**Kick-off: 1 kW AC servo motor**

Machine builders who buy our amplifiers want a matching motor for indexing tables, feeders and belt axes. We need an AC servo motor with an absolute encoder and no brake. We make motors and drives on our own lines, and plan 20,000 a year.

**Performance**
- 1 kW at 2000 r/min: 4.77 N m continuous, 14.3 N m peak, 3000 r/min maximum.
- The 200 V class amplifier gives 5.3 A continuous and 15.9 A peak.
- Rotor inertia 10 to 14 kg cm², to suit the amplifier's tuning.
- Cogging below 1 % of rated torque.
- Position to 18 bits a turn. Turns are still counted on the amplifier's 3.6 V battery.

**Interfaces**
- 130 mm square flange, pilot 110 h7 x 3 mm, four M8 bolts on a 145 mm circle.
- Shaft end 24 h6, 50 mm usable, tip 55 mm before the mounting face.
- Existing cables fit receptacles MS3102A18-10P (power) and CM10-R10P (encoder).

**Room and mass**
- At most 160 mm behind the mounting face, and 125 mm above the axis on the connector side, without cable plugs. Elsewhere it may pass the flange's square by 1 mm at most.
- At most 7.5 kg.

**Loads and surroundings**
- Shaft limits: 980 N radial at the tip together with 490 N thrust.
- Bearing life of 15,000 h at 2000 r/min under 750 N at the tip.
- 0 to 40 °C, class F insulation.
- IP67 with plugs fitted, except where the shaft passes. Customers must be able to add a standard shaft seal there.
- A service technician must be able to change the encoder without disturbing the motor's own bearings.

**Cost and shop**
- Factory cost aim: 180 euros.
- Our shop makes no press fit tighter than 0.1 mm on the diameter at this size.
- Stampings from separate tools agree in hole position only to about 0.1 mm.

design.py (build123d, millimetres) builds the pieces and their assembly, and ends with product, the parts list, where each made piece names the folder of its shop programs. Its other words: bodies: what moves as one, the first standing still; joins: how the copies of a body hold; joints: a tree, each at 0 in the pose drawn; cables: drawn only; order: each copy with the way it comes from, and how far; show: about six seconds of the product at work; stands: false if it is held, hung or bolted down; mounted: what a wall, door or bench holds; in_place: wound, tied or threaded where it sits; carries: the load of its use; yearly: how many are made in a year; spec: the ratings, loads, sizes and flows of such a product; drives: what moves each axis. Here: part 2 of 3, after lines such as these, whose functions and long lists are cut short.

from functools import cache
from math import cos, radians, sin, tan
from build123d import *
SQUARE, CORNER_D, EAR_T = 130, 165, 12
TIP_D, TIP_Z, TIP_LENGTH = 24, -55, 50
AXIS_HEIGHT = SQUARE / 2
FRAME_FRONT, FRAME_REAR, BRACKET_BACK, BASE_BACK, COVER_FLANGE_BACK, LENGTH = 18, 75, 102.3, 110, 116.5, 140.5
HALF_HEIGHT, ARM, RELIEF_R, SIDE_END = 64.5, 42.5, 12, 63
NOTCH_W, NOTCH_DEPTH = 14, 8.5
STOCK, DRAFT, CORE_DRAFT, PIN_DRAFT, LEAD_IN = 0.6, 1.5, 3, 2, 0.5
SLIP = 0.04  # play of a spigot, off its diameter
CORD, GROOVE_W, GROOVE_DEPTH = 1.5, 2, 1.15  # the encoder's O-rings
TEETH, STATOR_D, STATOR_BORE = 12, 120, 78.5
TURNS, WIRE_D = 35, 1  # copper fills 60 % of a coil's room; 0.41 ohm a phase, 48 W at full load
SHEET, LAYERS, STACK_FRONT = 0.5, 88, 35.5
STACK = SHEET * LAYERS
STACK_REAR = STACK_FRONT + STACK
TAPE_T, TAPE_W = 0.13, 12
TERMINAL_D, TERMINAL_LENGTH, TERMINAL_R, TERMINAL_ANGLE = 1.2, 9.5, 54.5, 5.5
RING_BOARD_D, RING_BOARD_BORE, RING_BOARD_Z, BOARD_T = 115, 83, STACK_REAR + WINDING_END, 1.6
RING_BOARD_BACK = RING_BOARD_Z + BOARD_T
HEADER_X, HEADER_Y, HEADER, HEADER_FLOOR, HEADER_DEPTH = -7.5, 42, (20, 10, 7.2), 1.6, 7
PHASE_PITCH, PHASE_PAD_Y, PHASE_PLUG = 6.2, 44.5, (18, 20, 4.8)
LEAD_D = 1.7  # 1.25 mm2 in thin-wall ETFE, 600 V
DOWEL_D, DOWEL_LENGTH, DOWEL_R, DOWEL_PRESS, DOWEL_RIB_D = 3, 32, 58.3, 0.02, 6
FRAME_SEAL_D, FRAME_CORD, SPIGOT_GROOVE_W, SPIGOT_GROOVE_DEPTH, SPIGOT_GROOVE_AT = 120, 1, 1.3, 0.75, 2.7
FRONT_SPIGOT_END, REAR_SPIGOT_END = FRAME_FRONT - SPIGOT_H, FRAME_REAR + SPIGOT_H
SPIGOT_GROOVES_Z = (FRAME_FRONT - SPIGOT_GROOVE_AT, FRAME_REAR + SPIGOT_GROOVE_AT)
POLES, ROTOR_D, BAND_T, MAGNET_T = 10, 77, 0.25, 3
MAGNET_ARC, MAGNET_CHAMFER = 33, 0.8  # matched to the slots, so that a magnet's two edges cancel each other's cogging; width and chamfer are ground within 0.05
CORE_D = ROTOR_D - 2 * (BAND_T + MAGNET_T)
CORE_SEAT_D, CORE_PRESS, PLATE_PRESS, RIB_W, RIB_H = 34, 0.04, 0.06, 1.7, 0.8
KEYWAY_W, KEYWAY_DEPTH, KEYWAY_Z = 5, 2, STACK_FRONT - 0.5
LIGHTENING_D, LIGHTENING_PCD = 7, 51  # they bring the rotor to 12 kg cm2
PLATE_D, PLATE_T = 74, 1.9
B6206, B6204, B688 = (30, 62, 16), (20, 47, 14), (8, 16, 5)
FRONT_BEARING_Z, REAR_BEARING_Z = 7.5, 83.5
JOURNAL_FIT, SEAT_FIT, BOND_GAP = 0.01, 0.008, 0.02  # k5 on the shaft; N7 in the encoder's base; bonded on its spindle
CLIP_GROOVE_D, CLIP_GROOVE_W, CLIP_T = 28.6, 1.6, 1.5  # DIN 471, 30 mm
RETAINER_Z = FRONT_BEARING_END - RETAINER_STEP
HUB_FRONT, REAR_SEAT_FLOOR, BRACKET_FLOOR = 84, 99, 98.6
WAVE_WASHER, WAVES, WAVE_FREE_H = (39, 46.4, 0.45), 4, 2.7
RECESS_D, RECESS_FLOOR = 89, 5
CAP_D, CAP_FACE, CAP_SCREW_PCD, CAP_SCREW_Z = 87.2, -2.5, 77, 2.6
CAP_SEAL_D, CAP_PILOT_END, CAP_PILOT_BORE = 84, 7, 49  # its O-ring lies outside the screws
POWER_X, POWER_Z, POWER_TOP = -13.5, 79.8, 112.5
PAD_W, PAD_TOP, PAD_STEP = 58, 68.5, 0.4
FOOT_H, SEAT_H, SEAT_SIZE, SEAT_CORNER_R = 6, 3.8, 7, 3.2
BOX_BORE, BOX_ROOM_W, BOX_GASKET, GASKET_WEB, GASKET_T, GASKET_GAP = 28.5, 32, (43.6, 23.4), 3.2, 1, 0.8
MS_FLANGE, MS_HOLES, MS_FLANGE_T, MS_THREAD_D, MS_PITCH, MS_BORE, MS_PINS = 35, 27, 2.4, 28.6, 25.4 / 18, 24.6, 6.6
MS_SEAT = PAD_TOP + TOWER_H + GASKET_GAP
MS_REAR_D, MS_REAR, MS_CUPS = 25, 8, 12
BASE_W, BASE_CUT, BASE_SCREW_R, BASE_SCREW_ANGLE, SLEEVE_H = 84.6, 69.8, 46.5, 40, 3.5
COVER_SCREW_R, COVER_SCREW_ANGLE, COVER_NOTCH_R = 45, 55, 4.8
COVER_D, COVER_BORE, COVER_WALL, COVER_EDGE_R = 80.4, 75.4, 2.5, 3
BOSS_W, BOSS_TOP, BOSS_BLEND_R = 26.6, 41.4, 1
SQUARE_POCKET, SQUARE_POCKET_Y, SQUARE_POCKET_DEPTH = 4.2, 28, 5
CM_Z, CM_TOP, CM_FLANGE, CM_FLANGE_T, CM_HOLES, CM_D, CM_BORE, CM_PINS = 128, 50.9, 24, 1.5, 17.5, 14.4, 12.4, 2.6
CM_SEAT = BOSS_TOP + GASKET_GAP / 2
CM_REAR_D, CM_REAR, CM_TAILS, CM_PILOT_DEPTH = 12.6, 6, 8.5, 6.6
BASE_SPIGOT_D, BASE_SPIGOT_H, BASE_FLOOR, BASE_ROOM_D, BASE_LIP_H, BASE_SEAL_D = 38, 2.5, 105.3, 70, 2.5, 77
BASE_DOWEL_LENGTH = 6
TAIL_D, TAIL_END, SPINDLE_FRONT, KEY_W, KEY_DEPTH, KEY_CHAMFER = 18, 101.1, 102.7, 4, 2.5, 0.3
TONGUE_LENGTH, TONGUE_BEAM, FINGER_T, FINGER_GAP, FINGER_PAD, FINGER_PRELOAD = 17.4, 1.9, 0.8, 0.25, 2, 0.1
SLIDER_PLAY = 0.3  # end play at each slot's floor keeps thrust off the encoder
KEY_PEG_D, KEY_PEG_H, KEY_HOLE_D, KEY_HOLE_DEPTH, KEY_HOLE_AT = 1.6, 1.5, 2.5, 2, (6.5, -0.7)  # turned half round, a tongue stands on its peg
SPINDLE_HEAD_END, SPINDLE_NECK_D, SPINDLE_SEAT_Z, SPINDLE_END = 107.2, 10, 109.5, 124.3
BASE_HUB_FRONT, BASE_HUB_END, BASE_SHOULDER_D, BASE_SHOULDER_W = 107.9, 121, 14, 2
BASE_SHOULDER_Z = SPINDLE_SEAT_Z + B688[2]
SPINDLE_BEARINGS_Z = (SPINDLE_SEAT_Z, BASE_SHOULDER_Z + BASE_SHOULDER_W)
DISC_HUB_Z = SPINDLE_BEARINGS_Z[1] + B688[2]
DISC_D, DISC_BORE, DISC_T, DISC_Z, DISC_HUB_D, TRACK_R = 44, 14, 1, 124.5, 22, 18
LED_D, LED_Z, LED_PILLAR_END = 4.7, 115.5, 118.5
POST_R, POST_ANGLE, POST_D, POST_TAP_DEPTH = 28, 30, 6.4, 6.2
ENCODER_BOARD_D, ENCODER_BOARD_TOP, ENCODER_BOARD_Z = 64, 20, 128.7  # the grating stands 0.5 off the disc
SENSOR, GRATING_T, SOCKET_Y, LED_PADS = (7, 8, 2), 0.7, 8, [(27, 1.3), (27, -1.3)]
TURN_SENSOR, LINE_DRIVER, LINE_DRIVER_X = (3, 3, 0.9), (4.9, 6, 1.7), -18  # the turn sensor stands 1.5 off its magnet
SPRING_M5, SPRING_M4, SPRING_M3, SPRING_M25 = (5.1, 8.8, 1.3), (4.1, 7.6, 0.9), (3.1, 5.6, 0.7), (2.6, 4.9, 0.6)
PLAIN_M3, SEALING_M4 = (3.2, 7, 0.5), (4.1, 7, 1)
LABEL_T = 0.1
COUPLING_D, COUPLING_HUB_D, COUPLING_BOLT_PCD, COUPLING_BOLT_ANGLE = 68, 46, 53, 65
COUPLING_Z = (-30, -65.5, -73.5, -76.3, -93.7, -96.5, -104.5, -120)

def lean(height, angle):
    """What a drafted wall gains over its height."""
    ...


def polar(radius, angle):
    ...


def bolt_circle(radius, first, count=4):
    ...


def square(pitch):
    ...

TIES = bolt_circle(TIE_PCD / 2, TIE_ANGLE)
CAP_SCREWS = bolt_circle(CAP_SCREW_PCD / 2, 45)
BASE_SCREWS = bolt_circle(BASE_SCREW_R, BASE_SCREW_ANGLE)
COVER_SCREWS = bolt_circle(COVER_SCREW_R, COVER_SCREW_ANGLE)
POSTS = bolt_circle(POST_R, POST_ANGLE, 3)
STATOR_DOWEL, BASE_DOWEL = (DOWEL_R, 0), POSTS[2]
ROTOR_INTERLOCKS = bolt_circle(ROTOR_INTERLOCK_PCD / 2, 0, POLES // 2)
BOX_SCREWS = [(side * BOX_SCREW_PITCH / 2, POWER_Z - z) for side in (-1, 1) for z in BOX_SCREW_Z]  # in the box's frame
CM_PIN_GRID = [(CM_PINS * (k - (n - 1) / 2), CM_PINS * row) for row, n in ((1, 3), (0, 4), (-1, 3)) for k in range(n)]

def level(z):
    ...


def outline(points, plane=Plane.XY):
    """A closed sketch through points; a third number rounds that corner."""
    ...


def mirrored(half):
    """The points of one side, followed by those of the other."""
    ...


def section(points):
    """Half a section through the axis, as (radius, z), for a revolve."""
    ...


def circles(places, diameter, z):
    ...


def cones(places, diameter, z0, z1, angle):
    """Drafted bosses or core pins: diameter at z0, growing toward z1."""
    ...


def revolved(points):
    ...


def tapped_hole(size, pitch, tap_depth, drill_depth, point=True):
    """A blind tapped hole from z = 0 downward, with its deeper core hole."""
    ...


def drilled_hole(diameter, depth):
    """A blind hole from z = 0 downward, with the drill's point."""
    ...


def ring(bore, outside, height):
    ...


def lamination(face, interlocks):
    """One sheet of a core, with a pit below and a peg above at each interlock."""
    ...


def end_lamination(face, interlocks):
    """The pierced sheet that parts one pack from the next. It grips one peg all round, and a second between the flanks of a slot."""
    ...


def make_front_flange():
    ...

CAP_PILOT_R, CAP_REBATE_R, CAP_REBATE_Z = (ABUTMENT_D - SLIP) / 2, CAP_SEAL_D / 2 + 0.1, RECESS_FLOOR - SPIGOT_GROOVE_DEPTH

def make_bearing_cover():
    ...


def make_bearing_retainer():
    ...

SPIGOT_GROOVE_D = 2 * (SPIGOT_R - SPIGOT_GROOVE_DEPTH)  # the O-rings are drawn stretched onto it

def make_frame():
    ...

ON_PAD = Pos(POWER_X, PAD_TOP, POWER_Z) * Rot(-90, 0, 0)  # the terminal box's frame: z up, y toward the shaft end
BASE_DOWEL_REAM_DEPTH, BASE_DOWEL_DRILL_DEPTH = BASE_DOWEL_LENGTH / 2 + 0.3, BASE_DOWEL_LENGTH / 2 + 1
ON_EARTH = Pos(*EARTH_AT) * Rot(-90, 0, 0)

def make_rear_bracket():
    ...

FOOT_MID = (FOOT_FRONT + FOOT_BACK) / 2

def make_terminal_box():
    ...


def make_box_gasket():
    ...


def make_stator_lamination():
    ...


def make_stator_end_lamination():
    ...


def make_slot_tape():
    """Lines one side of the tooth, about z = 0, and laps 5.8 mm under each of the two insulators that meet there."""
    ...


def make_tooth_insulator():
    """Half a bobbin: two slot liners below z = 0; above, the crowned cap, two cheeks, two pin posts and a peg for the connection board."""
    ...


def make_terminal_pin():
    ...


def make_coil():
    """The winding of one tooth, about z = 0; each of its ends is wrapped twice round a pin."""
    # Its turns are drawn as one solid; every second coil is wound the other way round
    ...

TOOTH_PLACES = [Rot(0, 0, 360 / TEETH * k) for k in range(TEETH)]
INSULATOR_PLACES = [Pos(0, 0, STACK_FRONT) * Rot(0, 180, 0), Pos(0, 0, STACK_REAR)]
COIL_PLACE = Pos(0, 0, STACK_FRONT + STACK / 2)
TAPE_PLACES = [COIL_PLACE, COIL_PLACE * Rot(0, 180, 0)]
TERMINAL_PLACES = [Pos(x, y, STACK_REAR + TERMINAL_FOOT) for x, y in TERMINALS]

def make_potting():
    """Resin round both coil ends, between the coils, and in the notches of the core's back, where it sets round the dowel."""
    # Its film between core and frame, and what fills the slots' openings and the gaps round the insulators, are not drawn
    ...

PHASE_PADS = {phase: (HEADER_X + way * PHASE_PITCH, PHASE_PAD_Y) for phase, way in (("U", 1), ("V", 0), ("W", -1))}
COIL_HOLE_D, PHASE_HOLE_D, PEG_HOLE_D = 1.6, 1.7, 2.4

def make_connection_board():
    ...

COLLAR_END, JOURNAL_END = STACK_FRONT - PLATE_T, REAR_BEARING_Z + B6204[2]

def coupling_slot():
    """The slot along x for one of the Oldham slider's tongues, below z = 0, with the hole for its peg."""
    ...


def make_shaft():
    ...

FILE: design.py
def rotor_bore():
    """The core's bore, with a tab that keys it to the shaft."""
    with BuildSketch() as sketch:
        Circle((CORE_SEAT_D - CORE_PRESS) / 2)
        with Locations((CORE_SEAT_D / 2, 0)):
            RectangleRounded(2 * KEYWAY_DEPTH - 0.4, KEYWAY_W - 0.1, 0.4, mode=Mode.SUBTRACT)
    return sketch.sketch


def rotor_outline():
    """The core's rim, with a low rib between each two magnets."""
    with BuildSketch() as sketch:
        Circle(CORE_D / 2)
        with PolarLocations(CORE_D / 2, POLES, 180 / POLES):
            RectangleRounded(2 * RIB_H, RIB_W, 0.3)
    return sketch.sketch


LIGHTENING = bolt_circle(LIGHTENING_PCD / 2, 0, POLES)


def rotor_sheet():
    with BuildSketch() as sketch:
        add(rotor_outline())
        add(rotor_bore(), mode=Mode.SUBTRACT)
        with Locations(*LIGHTENING):
            Circle(LIGHTENING_D / 2, mode=Mode.SUBTRACT)
    return sketch.sketch


def make_rotor_lamination():
    return lamination(rotor_sheet(), ROTOR_INTERLOCKS)


def make_rotor_end_lamination():
    return end_lamination(rotor_sheet(), ROTOR_INTERLOCKS)


def make_balance_plate():
    # The rotor is balanced by shallow holes in these plates, which differ from motor to motor
    return ring(CORE_SEAT_D - PLATE_PRESS, PLATE_D, PLATE_T)


def make_magnet():
    r0, r1 = CORE_D / 2, CORE_D / 2 + MAGNET_T
    with BuildPart() as part:
        revolve(Rot(0, 0, -MAGNET_ARC / 2) * section([(r0, 0.1), (r1, 0.1), (r1, STACK - 0.1), (r0, STACK - 0.1)]), Axis.Z, MAGNET_ARC)
        chamfer(part.edges().filter_by(Axis.Z).group_by(lambda e: round(e.center().length))[-1], MAGNET_CHAMFER)
    return part.part


# ---------------------------------------------------------------- Encoder

def base_outline(z):
    half, cut = BASE_W / 2, BASE_CUT - BASE_W / 2
    corners = [(half, cut), (cut, half), (-cut, half), (-half, cut), (-half, -cut), (-cut, -half), (cut, -half), (half, -cut)]
    return outline([(x, y, 4) for x, y in corners], level(z))


BASE_PARTING = BRACKET_BACK - STOCK
BASE_SPIGOT_R, BASE_FRONT = (BASE_SPIGOT_D - SLIP) / 2, BRACKET_BACK - BASE_SPIGOT_H
BASE_SPIGOT = [(BASE_SPIGOT_R - 0.3, BASE_FRONT), (BASE_SPIGOT_R, BASE_FRONT + 0.3), (BASE_SPIGOT_R, BRACKET_BACK)]
BASE_SEAT_R, BASE_SHOULDER_MIDDLE = (B688[1] - SEAT_FIT) / 2, BASE_SHOULDER_Z + BASE_SHOULDER_W / 2
BASE_SEAT_ENDS = [(BASE_HUB_FRONT, BASE_SHOULDER_Z, 1), (BASE_HUB_END, SPINDLE_BEARINGS_Z[1], -1)]  # mouth, floor, way in
BASE_SEATS = [[(BASE_SEAT_R + 0.3, mouth), (BASE_SEAT_R, mouth + way * 0.3), (BASE_SEAT_R, floor), (BASE_SHOULDER_D / 2, floor)] for mouth, floor, way in BASE_SEAT_ENDS]
BASE_GROOVE_R = (BASE_SEAL_D + CORD) / 2


def base_front_hollow():
    """Room for the Oldham coupling, inside the base's spigot."""
    front = BASE_FRONT - STOCK
    return revolved([(0, front), (15.8, front), (15.5, BRACKET_BACK + 0.3, 0.8), (10.3, BRACKET_BACK + 0.3, 0.8), (9.9, BASE_HUB_FRONT, 0.5), (0, BASE_HUB_FRONT)])


def base_seat_core(mouth, floor, way):
    """The cast hole for one of the spindle's bearings, as far as the middle of the shoulder between them."""
    mouth, floor, r, shoulder_r = mouth - way * STOCK, floor - way * STOCK, BASE_SEAT_R - 0.25, BASE_SHOULDER_D / 2 - 0.3
    return revolved([(0, mouth), (r, mouth), (r - lean(abs(floor - mouth), CORE_DRAFT), floor), (shoulder_r, floor),
                     (shoulder_r - 0.15, BASE_SHOULDER_MIDDLE), (0, BASE_SHOULDER_MIDDLE)])


def face_groove(floor, mouth):
    """A cast groove for one of the encoder's O-rings."""
    return section([(BASE_GROOVE_R + side * (GROOVE_W / 2 + lean(abs(z - floor), 6)), z) for side, z in ((-1, floor), (1, floor), (1, mouth), (-1, mouth))])


@cache
def base_casting():
    lip_end, hub_end, lip_r, room_r = BASE_BACK + BASE_LIP_H, BASE_HUB_END + STOCK, COVER_BORE / 2 - 0.15, BASE_ROOM_D / 2
    with BuildPart() as part:
        extrude(base_outline(BASE_PARTING), BASE_BACK - BASE_PARTING, taper=PIN_DRAFT)
        add(cones([(0, 0)], BASE_SPIGOT_D + STOCK, BASE_FRONT - STOCK, BASE_PARTING, 5))
        # Lip, tray, bearing hub, board posts and lamp pillar
        revolve(section([(0, BASE_BACK), (lip_r, BASE_BACK), (lip_r - 0.25, lip_end), (0, lip_end)]), Axis.Z)
        revolve(section([(0, lip_end), (room_r, lip_end), (room_r - 0.5, BASE_FLOOR, 1), (0, BASE_FLOOR)]), Axis.Z, mode=Mode.SUBTRACT)
        revolve(section([(0, BASE_FLOOR), (12.6, BASE_FLOOR), (12.3, SPINDLE_SEAT_Z + 1), (11.3, SPINDLE_SEAT_Z + 2), (10.9, hub_end), (0, hub_end)]), Axis.Z)
        add(cones(POSTS, POST_D, ENCODER_BOARD_Z + STOCK, BASE_FLOOR, DRAFT))
        add(cones([(TRACK_R, 0)], 7.2, LED_PILLAR_END, BASE_FLOOR, PIN_DRAFT))
        add(cones([(TRACK_R, 0)], 3.2, BASE_FLOOR + 3, LED_PILLAR_END, CORE_DRAFT), mode=Mode.SUBTRACT)
        add(base_front_hollow(), mode=Mode.SUBTRACT)
        add([base_seat_core(*ends) for ends in BASE_SEAT_ENDS], mode=Mode.SUBTRACT)
        revolve(face_groove(BRACKET_BACK + GROOVE_DEPTH, BASE_PARTING), Axis.Z, mode=Mode.SUBTRACT)
        revolve(face_groove(BASE_BACK - GROOVE_DEPTH, BASE_BACK), Axis.Z, mode=Mode.SUBTRACT)
    return part.part


def make_encoder_base():
    with BuildPart() as part:
        add(base_casting())
        revolve(section([(0, 95), (0, BASE_FRONT), *BASE_SPIGOT, (60, BRACKET_BACK), (60, 95)]), Axis.Z, mode=Mode.SUBTRACT)
        revolve(section([(0, 125), (13, 125), (13, BASE_HUB_END), *BASE_SEATS[1], *BASE_SEATS[0][::-1], (0, BASE_HUB_FRONT)]), Axis.Z, mode=Mode.SUBTRACT)
        split(bisect_by=level(ENCODER_BOARD_Z), keep=Keep.BOTTOM)
        extrude(circles(BASE_SCREWS, 3.4, BASE_PARTING), 10, mode=Mode.SUBTRACT)
        extrude(circles(COVER_SCREWS, 3, BASE_PARTING), 10, mode=Mode.SUBTRACT)
        with Locations(Pos(*BASE_DOWEL, BRACKET_BACK) * Rot(180, 0, 0)):  # its dowel lets the encoder seat one way only
            add(drilled_hole(DOWEL_D + 0.1, BASE_DOWEL_DRILL_DEPTH), mode=Mode.SUBTRACT)
        extrude(circles([(TRACK_R, 0)], LED_D + 0.1, LED_Z), 5, mode=Mode.SUBTRACT)
        with Locations(*[(x, y, ENCODER_BOARD_Z) for x, y in POSTS]):
            add(tapped_hole(3, 0.5, POST_TAP_DEPTH, POST_TAP_DEPTH + 1.5), mode=Mode.SUBTRACT)
    return part.part


ON_BOSS = Pos(0, BOSS_TOP, CM_Z) * Rot(-90, 0, 0)  # the encoder receptacle's frame


def cover_room():
    """The inside of the encoder cover, with ribs for the receptacle's screws."""
    floor = LENGTH - COVER_WALL
    with BuildPart() as part:
        revolve(section([(0, BASE_BACK), (COVER_BORE / 2, BASE_BACK), (COVER_BORE / 2 - lean(floor - BASE_BACK, 1), floor, 1), (0, floor)]), Axis.Z)
        with BuildSketch(level(floor)):
            with Locations((-CM_HOLES / 2, 37), (CM_HOLES / 2, 37)):
                RectangleRounded(4.8, 7.4, 1)
        extrude(amount=BASE_BACK + BASE_LIP_H + 1 - floor, taper=0.6, mode=Mode.SUBTRACT)
        with BuildSketch(level(floor)):
            with Locations((-CM_HOLES / 2, SQUARE_POCKET_Y), (CM_HOLES / 2, SQUARE_POCKET_Y)):
                RectangleRounded(SQUARE_POCKET + 3, SQUARE_POCKET + 3, 1)
        extrude(amount=COVER_WALL - SQUARE_POCKET_DEPTH - 1.5, taper=2, mode=Mode.SUBTRACT)
    return part.part


def cover_slots():
    """Eight slots under the cover's flange that core out its corners."""
    with BuildPart() as part:
        with BuildSketch(level(BASE_BACK)):
            with PolarLocations(0, 4), GridLocations(0, 37, 1, 2), Locations((BASE_W / 2 - 2.7, 0)):
                SlotOverall(7.4, 2.4, rotation=90)
        extrude(amount=COVER_FLANGE_BACK - BASE_BACK - COVER_WALL, taper=DRAFT)
    return part.part


def cover_side_holes(above=0):
    """The receptacle's opening and the pilot holes of its screws."""
    with BuildPart() as part:
        add(ON_BOSS * cones([(0, 0)], CM_REAR_D + 0.2, -6, above, 1))
        add(ON_BOSS * cones(square(CM_HOLES), 2, -CM_PILOT_DEPTH, above, 0.6))
    return part.part


def cover_flange():
    with BuildPart() as part:
        extrude(base_outline(BASE_BACK), COVER_FLANGE_BACK - BASE_BACK, taper=DRAFT)
        fillet(part.faces().sort_by(Axis.Z)[-1].edges(), 0.5)
    return part.part


@cache
def make_encoder_cover():
    height, back_r = LENGTH - COVER_FLANGE_BACK, COVER_D / 2 - lean(LENGTH - COVER_FLANGE_BACK, DRAFT)
    with BuildPart() as part:
        revolve(section([(0, COVER_FLANGE_BACK), (COVER_D / 2, COVER_FLANGE_BACK), (back_r, LENGTH), (0, LENGTH)]), Axis.Z)
        boss = [(BOSS_W / 2, COVER_FLANGE_BACK), (BOSS_W / 2 - lean(height, 2), LENGTH)]
        extrude(outline(mirrored(boss), Plane.XZ.offset(-BOSS_TOP)), BOSS_TOP - 32, dir=(0, -1, 0))
        fillet([e for e in part.edges(Select.NEW) if e.bounding_box().size.Z > height / 2 and e.center().Y < BOSS_TOP - 1], BOSS_BLEND_R)
        fillet(part.faces().sort_by(Axis.Z)[-1].edges().sort_by(Axis.Y)[:-1], COVER_EDGE_R)
        add(cover_flange())
        with Locations(ON_BOSS):
            Box(CM_FLANGE + 0.6, CM_FLANGE + 0.6, 3, align=(Align.CENTER, Align.CENTER, Align.MIN), mode=Mode.SUBTRACT)
        add(cover_room(), mode=Mode.SUBTRACT)
        add(cover_slots(), mode=Mode.SUBTRACT)
        add(cones(BASE_SCREWS, 2 * COVER_NOTCH_R, BASE_BACK, COVER_FLANGE_BACK, DRAFT), mode=Mode.SUBTRACT)
        add(cones(COVER_SCREWS, 3.3, BASE_BACK, COVER_FLANGE_BACK, 1), mode=Mode.SUBTRACT)
        with BuildSketch(level(LENGTH)):
            with Locations((-CM_HOLES / 2, SQUARE_POCKET_Y), (CM_HOLES / 2, SQUARE_POCKET_Y)):
                RectangleRounded(SQUARE_POCKET, SQUARE_POCKET, 0.3)
        extrude(amount=-SQUARE_POCKET_DEPTH, taper=1, mode=Mode.SUBTRACT)
        add(cover_side_holes(), mode=Mode.SUBTRACT)
    return part.part


SLIDER_Z, CROSSED = (TAIL_END + SPINDLE_FRONT) / 2, Rot(180, 0, -90)  # from the shaft's tongue or slot to the spindle's
TONGUE_H = SLIDER_Z - TAIL_END + KEY_DEPTH - SLIDER_PLAY


def slider_tongue():
    """Along x, below z = 0: a beam with the drive flank and the peg, and a spring finger with a pad toward each end."""
    half, end = KEY_W / 2, TONGUE_LENGTH / 2
    back, beam = half - FINGER_GAP, TONGUE_BEAM - half
    slit = back - FINGER_T - beam
    with BuildPart() as part:
        with BuildSketch():
            with Locations((0, -half)):
                RectangleRounded(TONGUE_LENGTH, half + back, 0.3, align=(Align.CENTER, Align.MIN))
            with Locations((-end, beam + slit / 2), (end, beam + slit / 2)):
                SlotOverall(2 * (end - half - 0.1), slit, mode=Mode.SUBTRACT)
            with Locations(*[(side * (end - FINGER_PAD / 2), half + FINGER_PRELOAD) for side in (-1, 1)]):
                RectangleRounded(FINGER_PAD, FINGER_T, 0.3, align=(Align.CENTER, Align.MAX))
        extrude(amount=-TONGUE_H)
        with Locations((KEY_HOLE_AT[0], TONGUE_BEAM / 2 - half)):
            add(cones([(0, 0)], KEY_PEG_D, -TONGUE_H, -TONGUE_H - KEY_PEG_H, -5))
    return part.part


def make_oldham_slider():
    """Two like tongues that cross; either goes into the shaft, and the slots are greased."""
    tongue = slider_tongue()
    with BuildPart() as part:
        add([tongue, CROSSED * tongue])
    return part.part


SPINDLE_D = B688[0] - BOND_GAP
SPINDLE = [(SPINDLE_D / 2 - 0.3, SPINDLE_END), (SPINDLE_D / 2, SPINDLE_END - 0.3), (SPINDLE_D / 2, SPINDLE_SEAT_Z), (SPINDLE_NECK_D / 2, SPINDLE_SEAT_Z),
           (SPINDLE_NECK_D / 2, SPINDLE_HEAD_END), (TAIL_D / 2, SPINDLE_HEAD_END), (TAIL_D / 2, SPINDLE_FRONT)]


def make_encoder_spindle():
    with BuildPart() as part:
        revolve(section([(0, SPINDLE_END), *SPINDLE, (0, SPINDLE_FRONT)]), Axis.Z)
        with Locations(Pos(0, 0, SPINDLE_FRONT) * CROSSED):
            add(coupling_slot(), mode=Mode.SUBTRACT)
    return part.part


DISC_HUB_BORE, DISC_HUB_END, DISC_PILOT_R = B688[0], DISC_Z + DISC_T + 0.5, (DISC_BORE - 0.1) / 2
DISC_HUB_REAR = [(DISC_PILOT_R - 0.3, DISC_HUB_END), (DISC_PILOT_R, DISC_HUB_END - 0.3), (DISC_PILOT_R, DISC_Z), (DISC_HUB_D / 2, DISC_Z)]
DISC_HUB_FRONT = [(SPINDLE_NECK_D / 2, DISC_HUB_Z), (SPINDLE_NECK_D / 2, DISC_HUB_Z + 0.7), (DISC_HUB_D / 2, DISC_HUB_Z + 0.7)]


def make_disc_hub():
    with BuildPart() as part:
        revolve(section([(0, DISC_HUB_END), *DISC_HUB_REAR, *DISC_HUB_FRONT[::-1], (0, DISC_HUB_Z)]), Axis.Z)
        with Locations((0, 0, DISC_HUB_END)):
            Hole(DISC_HUB_BORE / 2)
    return part.part


def make_encoder_board():
    with BuildPart() as part:
        with BuildSketch():
            Circle(ENCODER_BOARD_D / 2)
            with Locations((0, ENCODER_BOARD_TOP)):
                Rectangle(ENCODER_BOARD_D, 20, align=(Align.CENTER, Align.MIN), mode=Mode.SUBTRACT)
        extrude(amount=BOARD_T)
        with Locations(*POSTS):
            Hole(3.2 / 2)
    return part.part


# ---------------------------------------------------------------- Bought parts

def block(length, width, height):
    with BuildPart() as part:
        Box(length, width, height, align=(Align.CENTER, Align.CENTER, Align.MIN))
    return part.part


def make_socket_screw(size, length):
    """ISO 4762."""
    head, key, tip = {3: (5.5, 2.5, 0.36), 4: (7, 3, 0.48), 5: (8.5, 4, 0.6)}[size]
    with BuildPart() as part:
        revolve(section([(0, -length), (size / 2 - tip, -length), (size / 2, tip - length), (size / 2, 0), (head / 2, 0), (head / 2, size, size / 9), (0, size)]), Axis.Z)
        with BuildSketch(level(size)):
            RegularPolygon(key / 2, 6, major_radius=False)
        extrude(amount=-0.55 * size, mode=Mode.SUBTRACT)
    return part.part


def make_pan_screw(size, length, tapping=False):
    """ISO 7045, or the same head on a thread-forming shank."""
    head, height = {2.5: (4.8, 2.1), 3: (5.6, 2.4), 4: (8, 3.1)}[size]
    point = [(0.25, -length), (size / 2, 2 - length)] if tapping else [(0.38 * size, -length), (size / 2, 0.12 * size - length)]
    with BuildPart() as part:
        revolve(section([(0, -length), *point, (size / 2, 0), (head / 2, 0), (head / 2, height, 0.55 * height), (0, height)]), Axis.Z)
        for turn in (0, 90):
            with BuildSketch(Plane.XZ.rotated((0, 0, turn))):
                Polygon((-0.32 * head, height), (-0.1 * head, 0.3 * height), (0.1 * head, 0.3 * height), (0.32 * head, height), align=None)
            extrude(amount=0.07 * head, both=True, mode=Mode.SUBTRACT)
    return part.part


def make_lock_washer(bore, outside, thickness):
    """A split spring washer, screwed down flat."""
    with BuildPart() as part:
        add(ring(bore, outside, thickness))
        Box(outside, 0.3, 3 * thickness, align=(Align.MIN, Align.CENTER, Align.CENTER), mode=Mode.SUBTRACT)
    return part.part


def make_o_ring(bore, cord):
    with BuildPart() as part:
        Torus((bore + cord) / 2, cord / 2)
    return part.part


def make_bearing(bore, outside, width, balls=9):
    """Inner ring with the balls; outer ring with its raceway and two sunk seals."""
    pitch_r, ball_r = (bore + outside) / 4, 0.145 * (outside - bore)
    inner_r, outer_r, edge, seal = pitch_r - 0.62 * ball_r, pitch_r + 0.62 * ball_r, width / 25, width / 14
    with BuildPart() as inner:
        revolve(section([(bore / 2, 0, edge), (inner_r, 0), (inner_r, width), (bore / 2, width, edge)]), Axis.Z)
        with Locations((0, 0, width / 2)), PolarLocations(pitch_r, balls, 90):
            Sphere(ball_r, rotation=(0, 90, 0))
    with BuildPart() as outer:
        side = [(outside / 2, 0, edge), (outer_r, 0), (outer_r, edge), (inner_r + 0.2, edge), (inner_r + 0.2, seal + edge), (outer_r, seal + edge)]
        revolve(section(side + [(p[0], width - p[1], *p[2:]) for p in side[::-1]]), Axis.Z)
        with Locations((0, 0, width / 2)):
            Torus(pitch_r, ball_r + 0.02, mode=Mode.SUBTRACT)
    return inner.part, outer.part


def make_retaining_ring():
    with BuildPart() as part:
        with BuildSketch():
            with Locations((0, -0.7)):
                Circle(CLIP_GROOVE_D / 2 + 2.8)
            with Locations((-3.2, 16.4), (3.2, 16.4)):
                Circle(2.4)
                Circle(1, mode=Mode.SUBTRACT)
            Circle(CLIP_GROOVE_D / 2, mode=Mode.SUBTRACT)
            Rectangle(2, 25, align=(Align.CENTER, Align.MIN), mode=Mode.SUBTRACT)
        extrude(amount=CLIP_T)
    return part.part


def make_wave_washer():
    """It pushes the rear bearing's outer ring forward."""
    bore, outside, thickness = WAVE_WASHER
    rise = REAR_SEAT_FLOOR - JOURNAL_END + 0.2 - thickness  # drawn only 0.2 higher than its gap
    rims = [Edge.make_spline([(*polar(d / 2, a), rise * (1 + cos(radians(WAVES * a))) / 2) for a in range(0, 360, 9)], periodic=True) for d in (bore, outside)]
    with BuildPart() as part:
        add(Solid.extrude(Face.make_surface_from_curves(*rims), (0, 0, thickness)))
    return part.part


def receptacle_flange(width, holes, hole_d, bore=0):
    with BuildSketch() as sketch:
        RectangleRounded(width, width, (width - holes) / 2 - 0.5)
        with Locations(*square(holes)):
            Circle(hole_d / 2, mode=Mode.SUBTRACT)
        if bore:
            Circle(bore / 2, mode=Mode.SUBTRACT)
    return sketch.sketch


def make_receptacle_gasket(width, holes, hole_d, bore, thickness):
    with BuildPart() as part:
        extrude(receptacle_flange(width - 0.4, holes, hole_d, bore), thickness)
    return part.part


MS_HEIGHT, MS_FLOOR, MS_PIN_D = POWER_TOP - MS_SEAT, 6, 2.4


def make_power_receptacle():
    crest, root = MS_THREAD_D / 2, MS_THREAD_D / 2 - 0.8
    start = MS_HEIGHT - 2.4 - 11 * MS_PITCH
    # The thread's turns are drawn as rings
    thread = [p for k in range(11) for p in ((root, start + k * MS_PITCH), (crest, start + (k + 0.4) * MS_PITCH), (crest, start + (k + 0.6) * MS_PITCH))]
    with BuildPart() as part:
        extrude(receptacle_flange(MS_FLANGE, MS_HOLES, 3.2), MS_FLANGE_T)
        revolve(section([(0, -MS_REAR), (MS_REAR_D / 2, -MS_REAR), (MS_REAR_D / 2, 0), (root, 0), *thread, (root, MS_HEIGHT - 2.4), (root, MS_HEIGHT, 0.4),
                         (MS_BORE / 2, MS_HEIGHT), (MS_BORE / 2, MS_FLOOR), (0, MS_FLOOR)]), Axis.Z)
        with BuildSketch(level(MS_FLOOR)):
            with Locations((0, MS_BORE / 2 - 0.4)):
                RectangleRounded(1.6, 2, 0.5)
        extrude(amount=MS_HEIGHT - MS_FLOOR - 1)
        with Locations(*square(MS_PINS)):
            Hole(MS_PIN_D / 2)
    return part.part


def make_pin(diameter, tail, tip):
    return revolved([(0, -tail), (diameter / 2, -tail), (diameter / 2, tip, 0.45 * diameter), (0, tip)])


CM_HEIGHT, CM_FLOOR, CM_PIN_D = CM_TOP - CM_SEAT, 1, 0.8

def make_encoder_receptacle():
    with BuildPart() as part:
        extrude(receptacle_flange(CM_FLANGE, CM_HOLES, 2.7), CM_FLANGE_T)
        revolve(section([(0, -CM_REAR), (CM_REAR_D / 2, -CM_REAR), (CM_REAR_D / 2, 0), (CM_D / 2, 0), (CM_D / 2, CM_HEIGHT, 0.4), (0, CM_HEIGHT)]), Axis.Z)
        revolve(section([(0, -CM_REAR), (CM_BORE / 2 - 1, -CM_REAR), (CM_BORE / 2 - 1, CM_FLOOR), (CM_BORE / 2 - 0.4, CM_FLOOR), (CM_BORE / 2 - 0.4, CM_HEIGHT - 2.5),
                         (CM_BORE / 2, CM_HEIGHT - 2.5), (CM_BORE / 2, CM_HEIGHT), (0, CM_HEIGHT)]), Axis.Z, mode=Mode.SUBTRACT)
        with Locations((0, CM_BORE / 2 - 0.3, CM_FLOOR)):
            add(block(1.2, 1.4, CM_HEIGHT - CM_FLOOR - 0.4))
    return part.part


def make_encoder_insert():
    with BuildPart() as part:
        extrude(circles([(0, 0)], CM_BORE - 2, -CM_REAR), CM_REAR + CM_FLOOR)
        with Locations(*CM_PIN_GRID):
            Hole(CM_PIN_D / 2)
    return part.part


LUG_T, LUG_REACH, LUG_BARREL_H = 0.8, 11, 1.9


def make_earth_lug():
    with BuildPart() as part:
        with BuildSketch():
            Circle(4)
            Rectangle(3.6, LUG_REACH, align=(Align.CENTER, Align.MIN))
            Circle(4.3 / 2, mode=Mode.SUBTRACT)
        extrude(amount=LUG_T)
        with BuildSketch(Plane.XZ.offset(-LUG_REACH)):
            with Locations((0, LUG_BARREL_H)):
                Circle(1.8)
        extrude(amount=4.5)
    return part.part


PHASE_PLUG_PLACE = Pos(0, HEADER[1] - HEADER_DEPTH, HEADER_FLOOR)


def make_phase_plug():
    """Along +y from its nose; two bevelled edges key it."""
    width, length, height = PHASE_PLUG
    with BuildPart() as part:
        Box(width, length, height, align=(Align.CENTER, Align.MIN, Align.MIN))
        chamfer(part.edges().filter_by(Axis.Y).group_by(Axis.Z)[-1], 1.2)
    return part.part


def make_phase_header():
    """Its mouth faces +y; its three tails end within the board."""
    with BuildPart() as part:
        Box(*HEADER, align=(Align.CENTER, Align.MIN, Align.MIN))
        add(PHASE_PLUG_PLACE * make_phase_plug(), mode=Mode.SUBTRACT)
        chamfer(part.faces().sort_by(Axis.Y)[-1].inner_wires()[0].edges(), 0.4)
        extrude(circles([(x - HEADER_X, y - HEADER_Y) for x, y in PHASE_PADS.values()], PHASE_HOLE_D - 0.2, 0), 0.2 - BOARD_T)
    return part.part


def make_dowel(length):
    r = DOWEL_D / 2
    return revolved([(0, 0), (r - 0.15, 0), (r, LEAD_IN), (r, length - LEAD_IN), (r - 0.15, length), (0, length)])


def make_led():
    with BuildPart() as part:
        revolve(section([(0, 0), (LED_D / 2, 0), (LED_D / 2, 6), (2, 6), (2, 8, 1.9), (0, 8)]), Axis.Z)
        with BuildSketch(Plane.YZ):
            with Locations(*[(y, 4.5) for _, y in LED_PADS]):
                Circle(0.3)
        extrude(amount=4.5)
    return part.part


HARNESS_SOCKET, PLUG = (10.75, 4.1, 4.25), (8.75, 6, 3)  # six ways at 1.25 mm


def make_harness_socket():
    with BuildPart() as part:
        add(block(*HARNESS_SOCKET))
        with Locations((0, PLUG[1] / 2 - 1, 0.6)):
            add(make_harness_plug(), mode=Mode.SUBTRACT)
    return part.part


def make_harness_plug():
    with BuildPart() as part:
        add(block(*PLUG))
        with Locations((-3, 0, PLUG[2])):
            add(block(0.8, PLUG[1], 0.4))
    return part.part


def make_encoder_label():
    with BuildPart() as part:
        with BuildSketch():
            RectangleRounded(20.5, 17.5, 1)
        extrude(amount=LABEL_T)
    return part.part


def make_side_label(corners):
    """A film that follows the frame's crowned side, on +x; corners are (y, z) about the frame's middle."""
    bulge = SQUARE / 2 - SIDE_END
    crown = (ARM**2 + bulge**2) / (2 * bulge)
    with BuildPart() as part:
        extrude(outline([(y, z, 1) for y, z in corners], Plane.YZ.offset(SIDE_END)), 4, dir=(1, 0, 0))
        with Locations((SQUARE / 2 - crown, 0, -30)):
            add(ring(2 * crown, 2 * (crown + LABEL_T), 60), mode=Mode.INTERSECT)
    return part.part


COUPLING_BOLTS = [Pos(x, y, face + 6 * way) * Rot(90 + 90 * way, 0, 0) for face, way in ((COUPLING_Z[1], -1), (COUPLING_Z[6], 1))
                  for x, y in bolt_circle(COUPLING_BOLT_PCD / 2, COUPLING_BOLT_ANGLE, 6)]
CLAMP_SLIT = Rot(0, 0, COUPLING_BOLT_ANGLE + 30) * Pos(0, 0, COUPLING_Z[0])
CLAMP_SCREW = CLAMP_SLIT * Pos(17, 6, -10) * Rot(-90, 0, 0)


def make_user_coupling():
    hub, flange, disc, spacer, disc2, flange2, hub2, end = COUPLING_Z
    r, hub_r = COUPLING_D / 2, COUPLING_HUB_D / 2
    rim = [(hub_r, hub, 0.8), (hub_r, flange), (r, flange, 0.4), (r, disc), (r - 2, disc), (r - 2, spacer), (r, spacer), (r, disc2),
           (r - 2, disc2), (r - 2, flange2), (r, flange2), (r, hub2, 0.4), (hub_r, hub2), (hub_r, end, 0.8)]
    with BuildPart() as part:
        revolve(section([(TIP_D / 2, hub), *rim, (TIP_D / 2, end)]), Axis.Z)
        with Locations(*COUPLING_BOLTS):
            add(revolved([(0, -8), (2.5, -8), (2.5, 0), (5.2, 0), (5.2, 9), (0, 9)]), mode=Mode.SUBTRACT)
        with Locations(CLAMP_SLIT):
            Box(r, 1.5, 24, align=(Align.MIN, Align.CENTER, Align.MAX), mode=Mode.SUBTRACT)
        with Locations(CLAMP_SCREW):
            add(revolved([(0, -26), (2.5, -26), (2.5, -6), (2.75, -6), (2.75, 0), (4.6, 0), (4.6, 20), (0, 20)]), mode=Mode.SUBTRACT)
    return part.part


# ---------------------------------------------------------------- Assembly

MOTOR = Pos(0, 0, AXIS_HEIGHT) * Rot(90, 0, 0)
BOX = MOTOR * ON_PAD
POWER = BOX * Pos(0, 0, MS_SEAT - PAD_TOP)
BOSS = MOTOR * ON_BOSS
SIGNAL = BOSS * Pos(0, 0, CM_SEAT - BOSS_TOP)
EARTH = MOTOR * ON_EARTH
PHASES = MOTOR * Pos(HEADER_X, HEADER_Y, RING_BOARD_BACK)
FORWARD = Rot(180, 0, 0)  # a screw that is driven from the shaft end
BOARD_BACK = ENCODER_BOARD_Z + BOARD_T
FRAME_MIDDLE = (FRAME_FRONT + FRAME_REAR) / 2
PAN_SCREW_SEATS = [(z, x, y) for z, places in ((COVER_FLANGE_BACK, COVER_SCREWS), (BOARD_BACK, POSTS)) for x, y in places]


def at(z, x=0, y=0):
    return MOTOR * Pos(x, y, z)


if __name__ == "__main__":
    stator_lamination, stator_end_lamination, rotor_lamination = make_stator_lamination(), make_stator_end_lamination(), make_rotor_lamination()
    slot_tape, insulator, terminal_pin, coil = make_slot_tape(), make_tooth_insulator(), make_terminal_pin(), make_coil()
    magnet, balance_plate = make_magnet(), make_balance_plate()
    frame_o_ring, encoder_o_ring = make_o_ring(SPIGOT_GROOVE_D, FRAME_CORD), make_o_ring(BASE_SEAL_D, CORD)
    front_bearing, rear_bearing, spindle_bearing = make_bearing(*B6206), make_bearing(*B6204), make_bearing(*B688)
    washer_m5, washer_m3, washer_m25 = make_lock_washer(*SPRING_M5), make_lock_washer(*SPRING_M3), make_lock_washer(*SPRING_M25)
    m5x20, m5x40, m4x25, m3x16 = make_socket_screw(5, 20), make_socket_screw(5, 40), make_socket_screw(4, 25), make_socket_screw(3, 16)
    m3x8, m3x10, coupling_bolt = make_socket_screw(3, 8), make_socket_screw(3, 10), make_socket_screw(5, 8)
    pan_m3x14, pan_m3x8, tapping = make_pan_screw(3, 14), make_pan_screw(3, 8), make_pan_screw(2.5, 8, tapping=True)
    sleeve, plain_washer, sealing_washer = ring(3.2, 5.5, SLEEVE_H), ring(*PLAIN_M3), ring(*SEALING_M4)
    power_pin, signal_pin = make_pin(MS_PIN_D, MS_CUPS, MS_HEIGHT - 3.7), make_pin(CM_PIN_D, CM_TAILS, CM_HEIGHT - 3.5)
    assembly = Compound(children=[
        MOTOR * make_front_flange(),  # Front flange-1
        MOTOR * make_bearing_cover(),  # Bearing cover-1
        at(RETAINER_Z) * make_bearing_retainer(),  # Bearing retainer-1
        MOTOR * make_frame(),  # Frame-1
        MOTOR * make_rear_bracket(),  # Rear bracket-1
        BOX * make_terminal_box(),  # Terminal box-1
        BOX * Pos(0, FOOT_MID, (GASKET_GAP - GASKET_T) / 2) * make_box_gasket(),  # Box gasket-1
        *[at(STACK_FRONT + SHEET * n) * tooth * stator_lamination for tooth in TOOTH_PLACES for n in range(LAYERS - 1)],  # Stator lamination
        *[at(STACK_REAR - SHEET) * tooth * stator_end_lamination for tooth in TOOTH_PLACES],  # Stator end lamination
        *[MOTOR * tooth * side * slot_tape for tooth in TOOTH_PLACES for side in TAPE_PLACES],  # Slot tape
        *[MOTOR * tooth * end * insulator for tooth in TOOTH_PLACES for end in INSULATOR_PLACES],  # Tooth insulator
        *[MOTOR * tooth * post * terminal_pin for tooth in TOOTH_PLACES for post in TERMINAL_PLACES],  # Terminal pin
        *[MOTOR * tooth * COIL_PLACE * coil for tooth in TOOTH_PLACES],  # Coil
        at(FRONT_SPIGOT_END, *STATOR_DOWEL) * make_dowel(DOWEL_LENGTH),  # Stator dowel-1
        MOTOR * make_potting(),  # Potting-1
        at(RING_BOARD_Z) * make_connection_board(),  # Connection board-1
        PHASES * make_phase_header(),  # Phase header-1
        PHASES * PHASE_PLUG_PLACE * make_phase_plug(),  # Phase plug-1
        MOTOR * make_shaft(),  # Shaft-1
        *[at(STACK_FRONT + SHEET * n) * rotor_lamination for n in range(LAYERS - 1)],  # Rotor lamination
        at(STACK_REAR - SHEET) * make_rotor_end_lamination(),  # Rotor end lamination-1
        *[at(z) * balance_plate for z in (COLLAR_END, STACK_REAR)],  # Balance plate
        *[at(STACK_FRONT) * Rot(0, 0, 360 / POLES * k) * magnet for k in range(POLES)],  # Magnet
        at(STACK_FRONT) * ring(ROTOR_D - 2 * BAND_T, ROTOR_D, STACK),  # Magnet band-1
        at(FRONT_BEARING_Z) * front_bearing[0],  # Front bearing inner-1
        at(FRONT_BEARING_Z) * front_bearing[1],  # Front bearing outer-1
        at(REAR_BEARING_Z) * rear_bearing[0],  # Rear bearing inner-1
        at(REAR_BEARING_Z) * rear_bearing[1],  # Rear bearing outer-1
        at(FRONT_BEARING_Z - CLIP_T) * make_retaining_ring(),  # Retaining ring-1
        at(JOURNAL_END - 0.2) * make_wave_washer(),  # Wave washer-1
        *[at(z) * frame_o_ring for z in SPIGOT_GROOVES_Z],  # Frame O-ring
        *[at(z) * encoder_o_ring for z in (BRACKET_BACK + GROOVE_DEPTH / 2, BASE_BACK - GROOVE_DEPTH / 2)],  # Encoder O-ring
        at((CAP_REBATE_Z + RECESS_FLOOR) / 2) * make_o_ring(CAP_SEAL_D, FRAME_CORD),  # Front O-ring-1
        *[at(CAP_SCREW_Z - SEALING_M4[2], x, y) * sealing_washer for x, y in CAP_SCREWS],  # Sealing washer
        *[at(CAP_SCREW_Z - SEALING_M4[2], x, y) * FORWARD * m4x25 for x, y in CAP_SCREWS],  # Retainer screw
        *[at(NOTCH_DEPTH - SPRING_M5[2], x, y) * FORWARD * m5x20 for x, y in TIES],  # Front screw
        *[at(BRACKET_BACK + SPRING_M5[2], x, y) * m5x40 for x, y in TIES],  # Rear screw
        *[at(z, x, y) * washer_m5 for z in (NOTCH_DEPTH - SPRING_M5[2], BRACKET_BACK) for x, y in TIES],  # Lock washer M5
        EARTH * Rot(0, 0, -90) * make_earth_lug(),  # Earth lug-1
        EARTH * Pos(0, 0, LUG_T) * make_lock_washer(*SPRING_M4),  # Earth lock washer-1
        EARTH * Pos(0, 0, LUG_T + SPRING_M4[2]) * make_pan_screw(4, 8),  # Earth screw-1
        *[BOX * Pos(x, y, SEAT_H) * m3x8 for x, y in BOX_SCREWS],  # Box screw
        POWER * Pos(0, 0, -(GASKET_GAP + GASKET_T) / 2) * make_receptacle_gasket(MS_FLANGE, MS_HOLES, 3.2, MS_REAR_D + 0.4, GASKET_T),  # Power gasket-1
        POWER * make_power_receptacle(),  # Power receptacle-1
        *[POWER * Pos(x, y) * power_pin for x, y in square(MS_PINS)],  # Power pin
        *[POWER * Pos(x, y, MS_FLANGE_T + SPRING_M3[2]) * m3x10 for x, y in square(MS_HOLES)],  # Receptacle screw
        *[POWER * Pos(x, y, MS_FLANGE_T) * washer_m3 for x, y in square(MS_HOLES)],  # Lock washer M3
        at(SLIDER_Z) * make_oldham_slider(),  # Oldham slider-1
        at(BRACKET_BACK - BASE_DOWEL_LENGTH / 2, *BASE_DOWEL) * make_dowel(BASE_DOWEL_LENGTH),  # Encoder dowel-1
        MOTOR * make_encoder_base(),  # Encoder base-1
        MOTOR * make_encoder_spindle(),  # Encoder spindle-1
        *[at(z) * spindle_bearing[0] for z in SPINDLE_BEARINGS_Z],  # Spindle bearing inner
        *[at(z) * spindle_bearing[1] for z in SPINDLE_BEARINGS_Z],  # Spindle bearing outer
        MOTOR * make_disc_hub(),  # Disc hub-1
        at(DISC_Z) * ring(DISC_BORE, DISC_D, DISC_T),  # Code disc-1
        at(SPINDLE_END) * cones([(0, 0)], 6, 0, 2, 0),  # Turn magnet-1
        at(LED_Z, TRACK_R) * make_led(),  # Encoder LED-1
        at(ENCODER_BOARD_Z) * make_encoder_board(),  # Encoder board-1
        at(ENCODER_BOARD_Z - SENSOR[2], TRACK_R) * block(*SENSOR),  # Photodiode array-1
        at(ENCODER_BOARD_Z - SENSOR[2] - GRATING_T, TRACK_R) * block(SENSOR[0] - 1, SENSOR[1] - 1, GRATING_T),  # Fixed grating-1
        at(ENCODER_BOARD_Z - TURN_SENSOR[2]) * block(*TURN_SENSOR),  # Turn sensor-1
        at(ENCODER_BOARD_Z - LINE_DRIVER[2], LINE_DRIVER_X) * block(*LINE_DRIVER),  # Line driver-1
        at(BOARD_BACK, 0, SOCKET_Y) * make_harness_socket(),  # Harness socket-1
        at(BOARD_BACK + 0.6, 0, SOCKET_Y + PLUG[1] / 2 - 1) * make_harness_plug(),  # Harness plug-1
        *[at(BOARD_BACK + PLAIN_M3[2] + SPRING_M3[2], x, y) * pan_m3x8 for x, y in POSTS],  # Board screw
        *[at(BASE_BACK, x, y) * sleeve for x, y in BASE_SCREWS],  # Base sleeve
        *[at(BASE_BACK + SLEEVE_H, x, y) * m3x16 for x, y in BASE_SCREWS],  # Base screw
        MOTOR * make_encoder_cover(),  # Encoder cover-1
        *[at(z, x, y) * plain_washer for z, x, y in PAN_SCREW_SEATS],  # Plain washer M3
        *[at(z + PLAIN_M3[2], x, y) * washer_m3 for z, x, y in PAN_SCREW_SEATS],  # Lock washer M3
        *[at(COVER_FLANGE_BACK + PLAIN_M3[2] + SPRING_M3[2], x, y) * pan_m3x14 for x, y in COVER_SCREWS],  # Cover screw
        SIGNAL * Pos(0, 0, -(GASKET_GAP + GASKET_T) / 4) * make_receptacle_gasket(CM_FLANGE, CM_HOLES, 2.7, CM_REAR_D + 0.2, GASKET_T / 2),  # Encoder gasket-1
        SIGNAL * make_encoder_receptacle(),  # Encoder receptacle-1
        SIGNAL * make_encoder_insert(),  # Encoder insert-1
        *[SIGNAL * Pos(x, y) * signal_pin for x, y in CM_PIN_GRID],  # Encoder pin
        *[SIGNAL * Pos(x, y, CM_FLANGE_T) * washer_m25 for x, y in square(CM_HOLES)],  # Small lock washer
        *[SIGNAL * Pos(x, y, CM_FLANGE_T + SPRING_M25[2]) * tapping for x, y in square(CM_HOLES)],  # Encoder receptacle screw
        at(LENGTH) * make_encoder_label(),  # Encoder label-1
        at(FRAME_MIDDLE) * Rot(0, 180, 0) * make_side_label([(-4, -9), (11.5, 0), (-4, 9)]),  # Heat label-1
        at(FRAME_MIDDLE) * make_side_label([(-16, -23), (16, -23), (16, 23), (-16, 23)]),  # Rating plate-1
        MOTOR * make_user_coupling(),  # User coupling-1
        *[MOTOR * place * coupling_bolt for place in COUPLING_BOLTS],  # Coupling bolt
        MOTOR * CLAMP_SCREW * make_socket_screw(5, 16),  # Coupling clamp screw-1
    ])


# ---------------------------------------------------------------- Product

FROM_FRONT, FROM_REAR, FROM_ABOVE = [0, 1, 0], [0, -1, 0], [0, 0, 1]


def world(x, y, z):
    return [x, -z, AXIS_HEIGHT + y]


def lead(diameter, finish, *stations):
    """A wire through (place, direction) stations in the motor's frame."""
    return {"d": diameter, "finish": finish, "through": [["stator", world(*p), [d[0], -d[2], d[1]]] for p, d in stations]}


def power_lead(pin, finish, way, end, heading):
    """From a solder cup of the power receptacle, by the places of its way, to the plug or the lug."""
    places = [(POWER_X + pin[0], MS_SEAT - MS_CUPS, POWER_Z - pin[1]), *way, end]
    headings = [(0, -1, 0), *[tuple(b - a for a, b in zip(before, after)) for before, after in zip(places, places[2:])], heading]
    return lead(LEAD_D, finish, *zip(places, headings))


def phase_lead(phase, pin, finish, way):
    return power_lead(pin, finish, way, (PHASE_PADS[phase][0], PHASE_PLUG_TOP, RING_BOARD_BACK + HEADER_FLOOR + PHASE_PLUG[2] / 2), (0, -1, 0))


def harness_wire(way, pin, finish):
    """One of six wires side by side; they make a turn over the encoder board, so that the cover lifts 60 mm with the plug in."""
    (x, row), across, r = CM_PIN_GRID[pin - 1], 1.25 * (way - 2.5), 8
    high, low = BOARD_BACK + 6, BOARD_BACK + 2.1
    return lead(0.8, finish, ((x, CM_SEAT - CM_TAILS, CM_Z - row), (0, -1, 0)), ((across, ENCODER_BOARD_TOP - 1, high - 1.6 * (way % 2)), (0, -1, 0)),
                ((across, -r, high), (0, -1, 0)), ((-r, -2 * r - across, high), (-1, 0, 0)), ((-2 * r - across, -r, high), (0, 1, 0)),
                ((-2 * r - across, PLUG_END, low + 0.8), (0, 1, -0.1)), ((-r, PLUG_END + r + across, low), (1, 0, 0)), ((across, PLUG_END, low), (0, -1, 0)))


def copies(name, count, first=1):
    return [f"{name}-{k}" for k in range(first, first + count)]


def put(names, way, travel):
    return {"put": [names] if isinstance(names, str) else names, "from": way, "travel": travel}


def group(name, *steps):
    return {"group": name, "steps": list(steps)}


def stacked(layers, travel=10):
    return [put(layer, FROM_REAR, travel) for layer in layers]


def made(folder, material, finish):
    return {"folder": folder, "material": material, "finish": finish}


def bought(name, finish, material=None, grams=None, **more):
    return {"bought": name, "finish": finish, **({"material": material, "grams": grams} if material else {}), **more}


SEGMENTS = [[*copies("Stator lamination", LAYERS - 1, 1 + (LAYERS - 1) * k), f"Stator end lamination-{k + 1}"] for k in range(TEETH)]
ROTOR_CORE, MAGNETS, COILS = [*copies("Rotor lamination", LAYERS - 1), "Rotor end lamination-1"], copies("Magnet", POLES), copies("Coil", TEETH)
TAPES, INSULATORS, TERMINAL_PINS = ([copies(name, 2, 1 + 2 * k) for k in range(TEETH)] for name in ("Slot tape", "Tooth insulator", "Terminal pin"))
PIN_A, PIN_D, PIN_C, PIN_B = square(MS_PINS)
PLUG_END, PHASE_PLUG_TOP = SOCKET_Y + PLUG[1] - 1, HEADER_Y + HEADER[1] - HEADER_DEPTH + PHASE_PLUG[1]
COUPLING, COUPLING_BOLT_COPIES = "clamping disc coupling 68 mm, bore 24", copies("Coupling bolt", len(COUPLING_BOLTS))
BLACK, ZINC, NICKEL = "#1c1c1e paint", "zinc steel", "nickel"
MS, CM = "power receptacle MS3102A18-10P, 4 pins, 500 V 23 A", "encoder receptacle CM10-R10P, 10 pins, 3 A"

product = {
    "name": "AC servo motor 1 kW, 130 mm flange, with absolute encoder",
    "yearly": 20000,
    "pieces": {
        "Front flange": made("front_flange", "aluminium A356", BLACK),  # its face and pilot are masked and stay bright
        "Bearing cover": made("bearing_cover", "aluminium A380", "aluminium"),
        "Bearing retainer": made("bearing_retainer", "mild steel S235", ZINC),
        "Frame": made("frame", "aluminium 6063-T6", BLACK),
        "Rear bracket": made("rear_bracket", "aluminium A380", BLACK),
        "Terminal box": made("terminal_box", "aluminium A380", BLACK),
        "Box gasket": made("box_gasket", "rubber NBR", "black rubber"),
        "Stator lamination": made("stator_lamination", "electrical steel M400-50A", "steel"),
        "Stator end lamination": made("stator_end_lamination", "electrical steel M400-50A", "steel"),
        "Tooth insulator": made("tooth_insulator", "PPS-GF40", "#e6dfc8 plastic"),
        "Connection board": made("connection_board", "FR4 laminate rated 155 C", "green plastic"),
        "Shaft": made("shaft", "steel C45", "steel"),
        "Rotor lamination": made("rotor_lamination", "electrical steel M400-50A", "steel"),
        "Rotor end lamination": made("rotor_end_lamination", "electrical steel M400-50A", "steel"),
        "Balance plate": made("balance_plate", "brass C260", "brass"),
        "Oldham slider": made("oldham_slider", "PPS-GF40", "black plastic"),
        "Encoder base": made("encoder_base", "aluminium A380", BLACK),
        "Encoder spindle": made("encoder_spindle", "stainless steel 303", "stainless steel"),
        "Disc hub": made("disc_hub", "aluminium 6061-T6", "aluminium"),
        "Encoder board": made("encoder_board", "FR4", "green plastic"),
        "Encoder cover": made("encoder_cover", "PBT-GF30", "#303033 plastic"),
        "Coil": bought(f"enamelled copper wire {WIRE_D} mm, class F, {TURNS} turns wound on the tooth", "copper", "copper", 33),
        "Slot tape": bought(f"self-adhesive aramid paper tape {TAPE_W} x {TAPE_T}, class H", "#e6dfc8 plastic", "aramid paper", 0.04),
        "Terminal pin": bought(f"tinned bobbin pin {TERMINAL_D} x {TERMINAL_LENGTH}, pointed, with a knurled foot", "tin", "brass", 0.09),
        "Phase header": bought(f"board connector, 3 ways at {PHASE_PITCH} mm, right angle, keyed, 600 V 20 A, 155 C", "#e6dfc8 plastic", "PPS-GF40", 2.5),
        "Phase plug": bought(f"cable plug, 3 ways at {PHASE_PITCH} mm, keyed and latched, 600 V 20 A, 155 C", "white plastic", "PPS-GF40", 3),
        "Potting": bought("epoxy resin for vacuum potting, class F, sets at 150 C", "clear", "epoxy resin", 98),
        "Magnet": bought("sintered NdFeB arc magnet N42SH, 3 x 21.3 x 43.8, nickel plated", NICKEL, "NdFeB", 20.6),  # north and south out in turn
        "Magnet band": bought("glass banding tape, resin impregnated, 0.25 mm", "#c9b874 plastic", "glass fibre tape", 5),
        # Each bearing's balls are drawn on its inner ring, without their cage
        "Front bearing inner": bought("ball bearing 6206-2RS, 30 x 62 x 16", "steel", "steel", 105),
        "Front bearing outer": bought("ball bearing 6206-2RS, 30 x 62 x 16", "steel", "steel", 95),
        "Rear bearing inner": bought("ball bearing 6204-2RS, 20 x 47 x 14", "steel", "steel", 54),
        "Rear bearing outer": bought("ball bearing 6204-2RS, 20 x 47 x 14", "steel", "steel", 52),
        "Spindle bearing inner": bought("ball bearing 688-ZZ, 8 x 16 x 5", "steel", "steel", 1.6),
        "Spindle bearing outer": bought("ball bearing 688-ZZ, 8 x 16 x 5", "steel", "steel", 2.2),
        "Retaining ring": bought("retaining ring (circlip) DIN 471 30 x 1.5", "blackened steel", "spring steel", 3.3, flexible=True),
        "Wave washer": bought("wave washer for 47 mm bearings, {} x {} x {}, {} waves, {} high, 136 N at 1.5".format(*WAVE_WASHER, WAVES, WAVE_FREE_H),
                              "blackened steel", "spring steel", 1.8, flexible=True),
        "Frame O-ring": bought(f"ORING {FRAME_SEAL_D}x{FRAME_CORD}", "black rubber"),
        "Front O-ring": bought(f"ORING {CAP_SEAL_D}x{FRAME_CORD}", "black rubber"),
        "Encoder O-ring": bought(f"ORING {BASE_SEAL_D}x{CORD}", "black rubber"),
        "Stator dowel": bought(f"ISO2338 {DOWEL_D}x{DOWEL_LENGTH}", "steel"),
        "Encoder dowel": bought(f"ISO2338 {DOWEL_D}x{BASE_DOWEL_LENGTH}", "steel"),
        # Retainer, box and base screws have no lock washer and come precoated with thread locker
        "Retainer screw": bought("ISO4762 M4x25", ZINC),
        "Front screw": bought("ISO4762 M5x20", ZINC),
        "Rear screw": bought("ISO4762 M5x40", ZINC),
        "Box screw": bought("ISO4762 M3x8", ZINC),
        "Receptacle screw": bought("ISO4762 M3x10", ZINC),
        "Base screw": bought("ISO4762 M3x16", ZINC),
        "Cover screw": bought("ISO7045 M3x14", NICKEL),
        "Board screw": bought("ISO7045 M3x8", ZINC),
        "Earth screw": bought("ISO7045 M4x8", ZINC),
        "Encoder receptacle screw": bought("TAPPING 2.5x8", NICKEL),
        # Lock washers and plain washers come captive on their screws, though the order puts them first
        "Lock washer M5": bought("split lock washer M5, captive on its screw", ZINC, "steel", 0.4),
        "Earth lock washer": bought("split lock washer M4, captive on its screw", ZINC, "steel", 0.2),
        "Lock washer M3": bought("split lock washer M3, captive on its screw", ZINC, "steel", 0.1),
        "Small lock washer": bought("split lock washer M2.5, captive on its screw", NICKEL, "steel", 0.06),
        "Plain washer M3": bought("ISO7089 M3", NICKEL),
        "Sealing washer": bought("bonded sealing washer M4, 4.1 x 7 x 1, steel with a nitrile lip", ZINC, "steel", 0.2),
        "Base sleeve": bought("round spacer 3.2 x 5.5 x 3.5", ZINC, "steel", 0.5),
        "Earth lug": bought("ring terminal M4 for 1.25 mm2 earth wire", "tin", "copper", 0.8),
        "Power receptacle": bought(MS, "#26282a paint", "aluminium", 24),  # its pins sit in a rubber insert, drawn as one with the shell
        "Power pin": bought(MS, "copper", "brass", 1.1),
        "Power gasket": bought("flange gasket for shell 18 receptacles, 1 mm", "black rubber", "rubber NBR", 0.8),
        "Encoder receptacle": bought(CM, NICKEL, "zinc", 8),
        "Encoder insert": bought(CM, "black plastic", "PBT-GF30", 1),
        "Encoder pin": bought(CM, "gold", "brass", 0.06),
        "Encoder gasket": bought("flange gasket for CM10 receptacles, 0.5 mm", "black rubber", "rubber NBR", 0.3),
        "Code disc": bought("glass code disc 44 x 14 x 1, chrome tracks for 18 bits", "clear", "glass", 3.4),
        "Fixed grating": bought("glass index grating 6 x 7 x 0.7", "clear", "glass", 0.1),
        "Turn magnet": bought("disc magnet 6 x 2, N35SH, magnetised across its diameter", NICKEL, "NdFeB", 0.4),
        "Encoder LED": bought("infrared LED 850 nm with collimating lens, 20 mA", "gold", "steel", 0.4),
        "Photodiode array": bought("photodiode array with amplifiers for optical encoders, 3.3 V", "black plastic", "epoxy", 0.2),
        "Turn sensor": bought("magnetic turn counter, kept running by a 3.6 V battery", "black plastic", "epoxy", 0.02),
        "Line driver": bought("RS-485 transceiver, 5 V, SO-8", "black plastic", "epoxy", 0.08),
        "Harness socket": bought("board connector JST GH, 6 ways, keyed, 1 A", "#e6dfc8 plastic", "PA6", 0.2),
        "Harness plug": bought("cable plug JST GH, 6 ways, keyed, 1 A", "white plastic", "PA6", 0.2),
        "Encoder label": bought("self-adhesive polyester label 20.5 x 17.5", "white plastic", "PET", 0.05),
        "Heat label": bought("self-adhesive polyester warning triangle 18", "#e8bd20 plastic", "PET", 0.02),
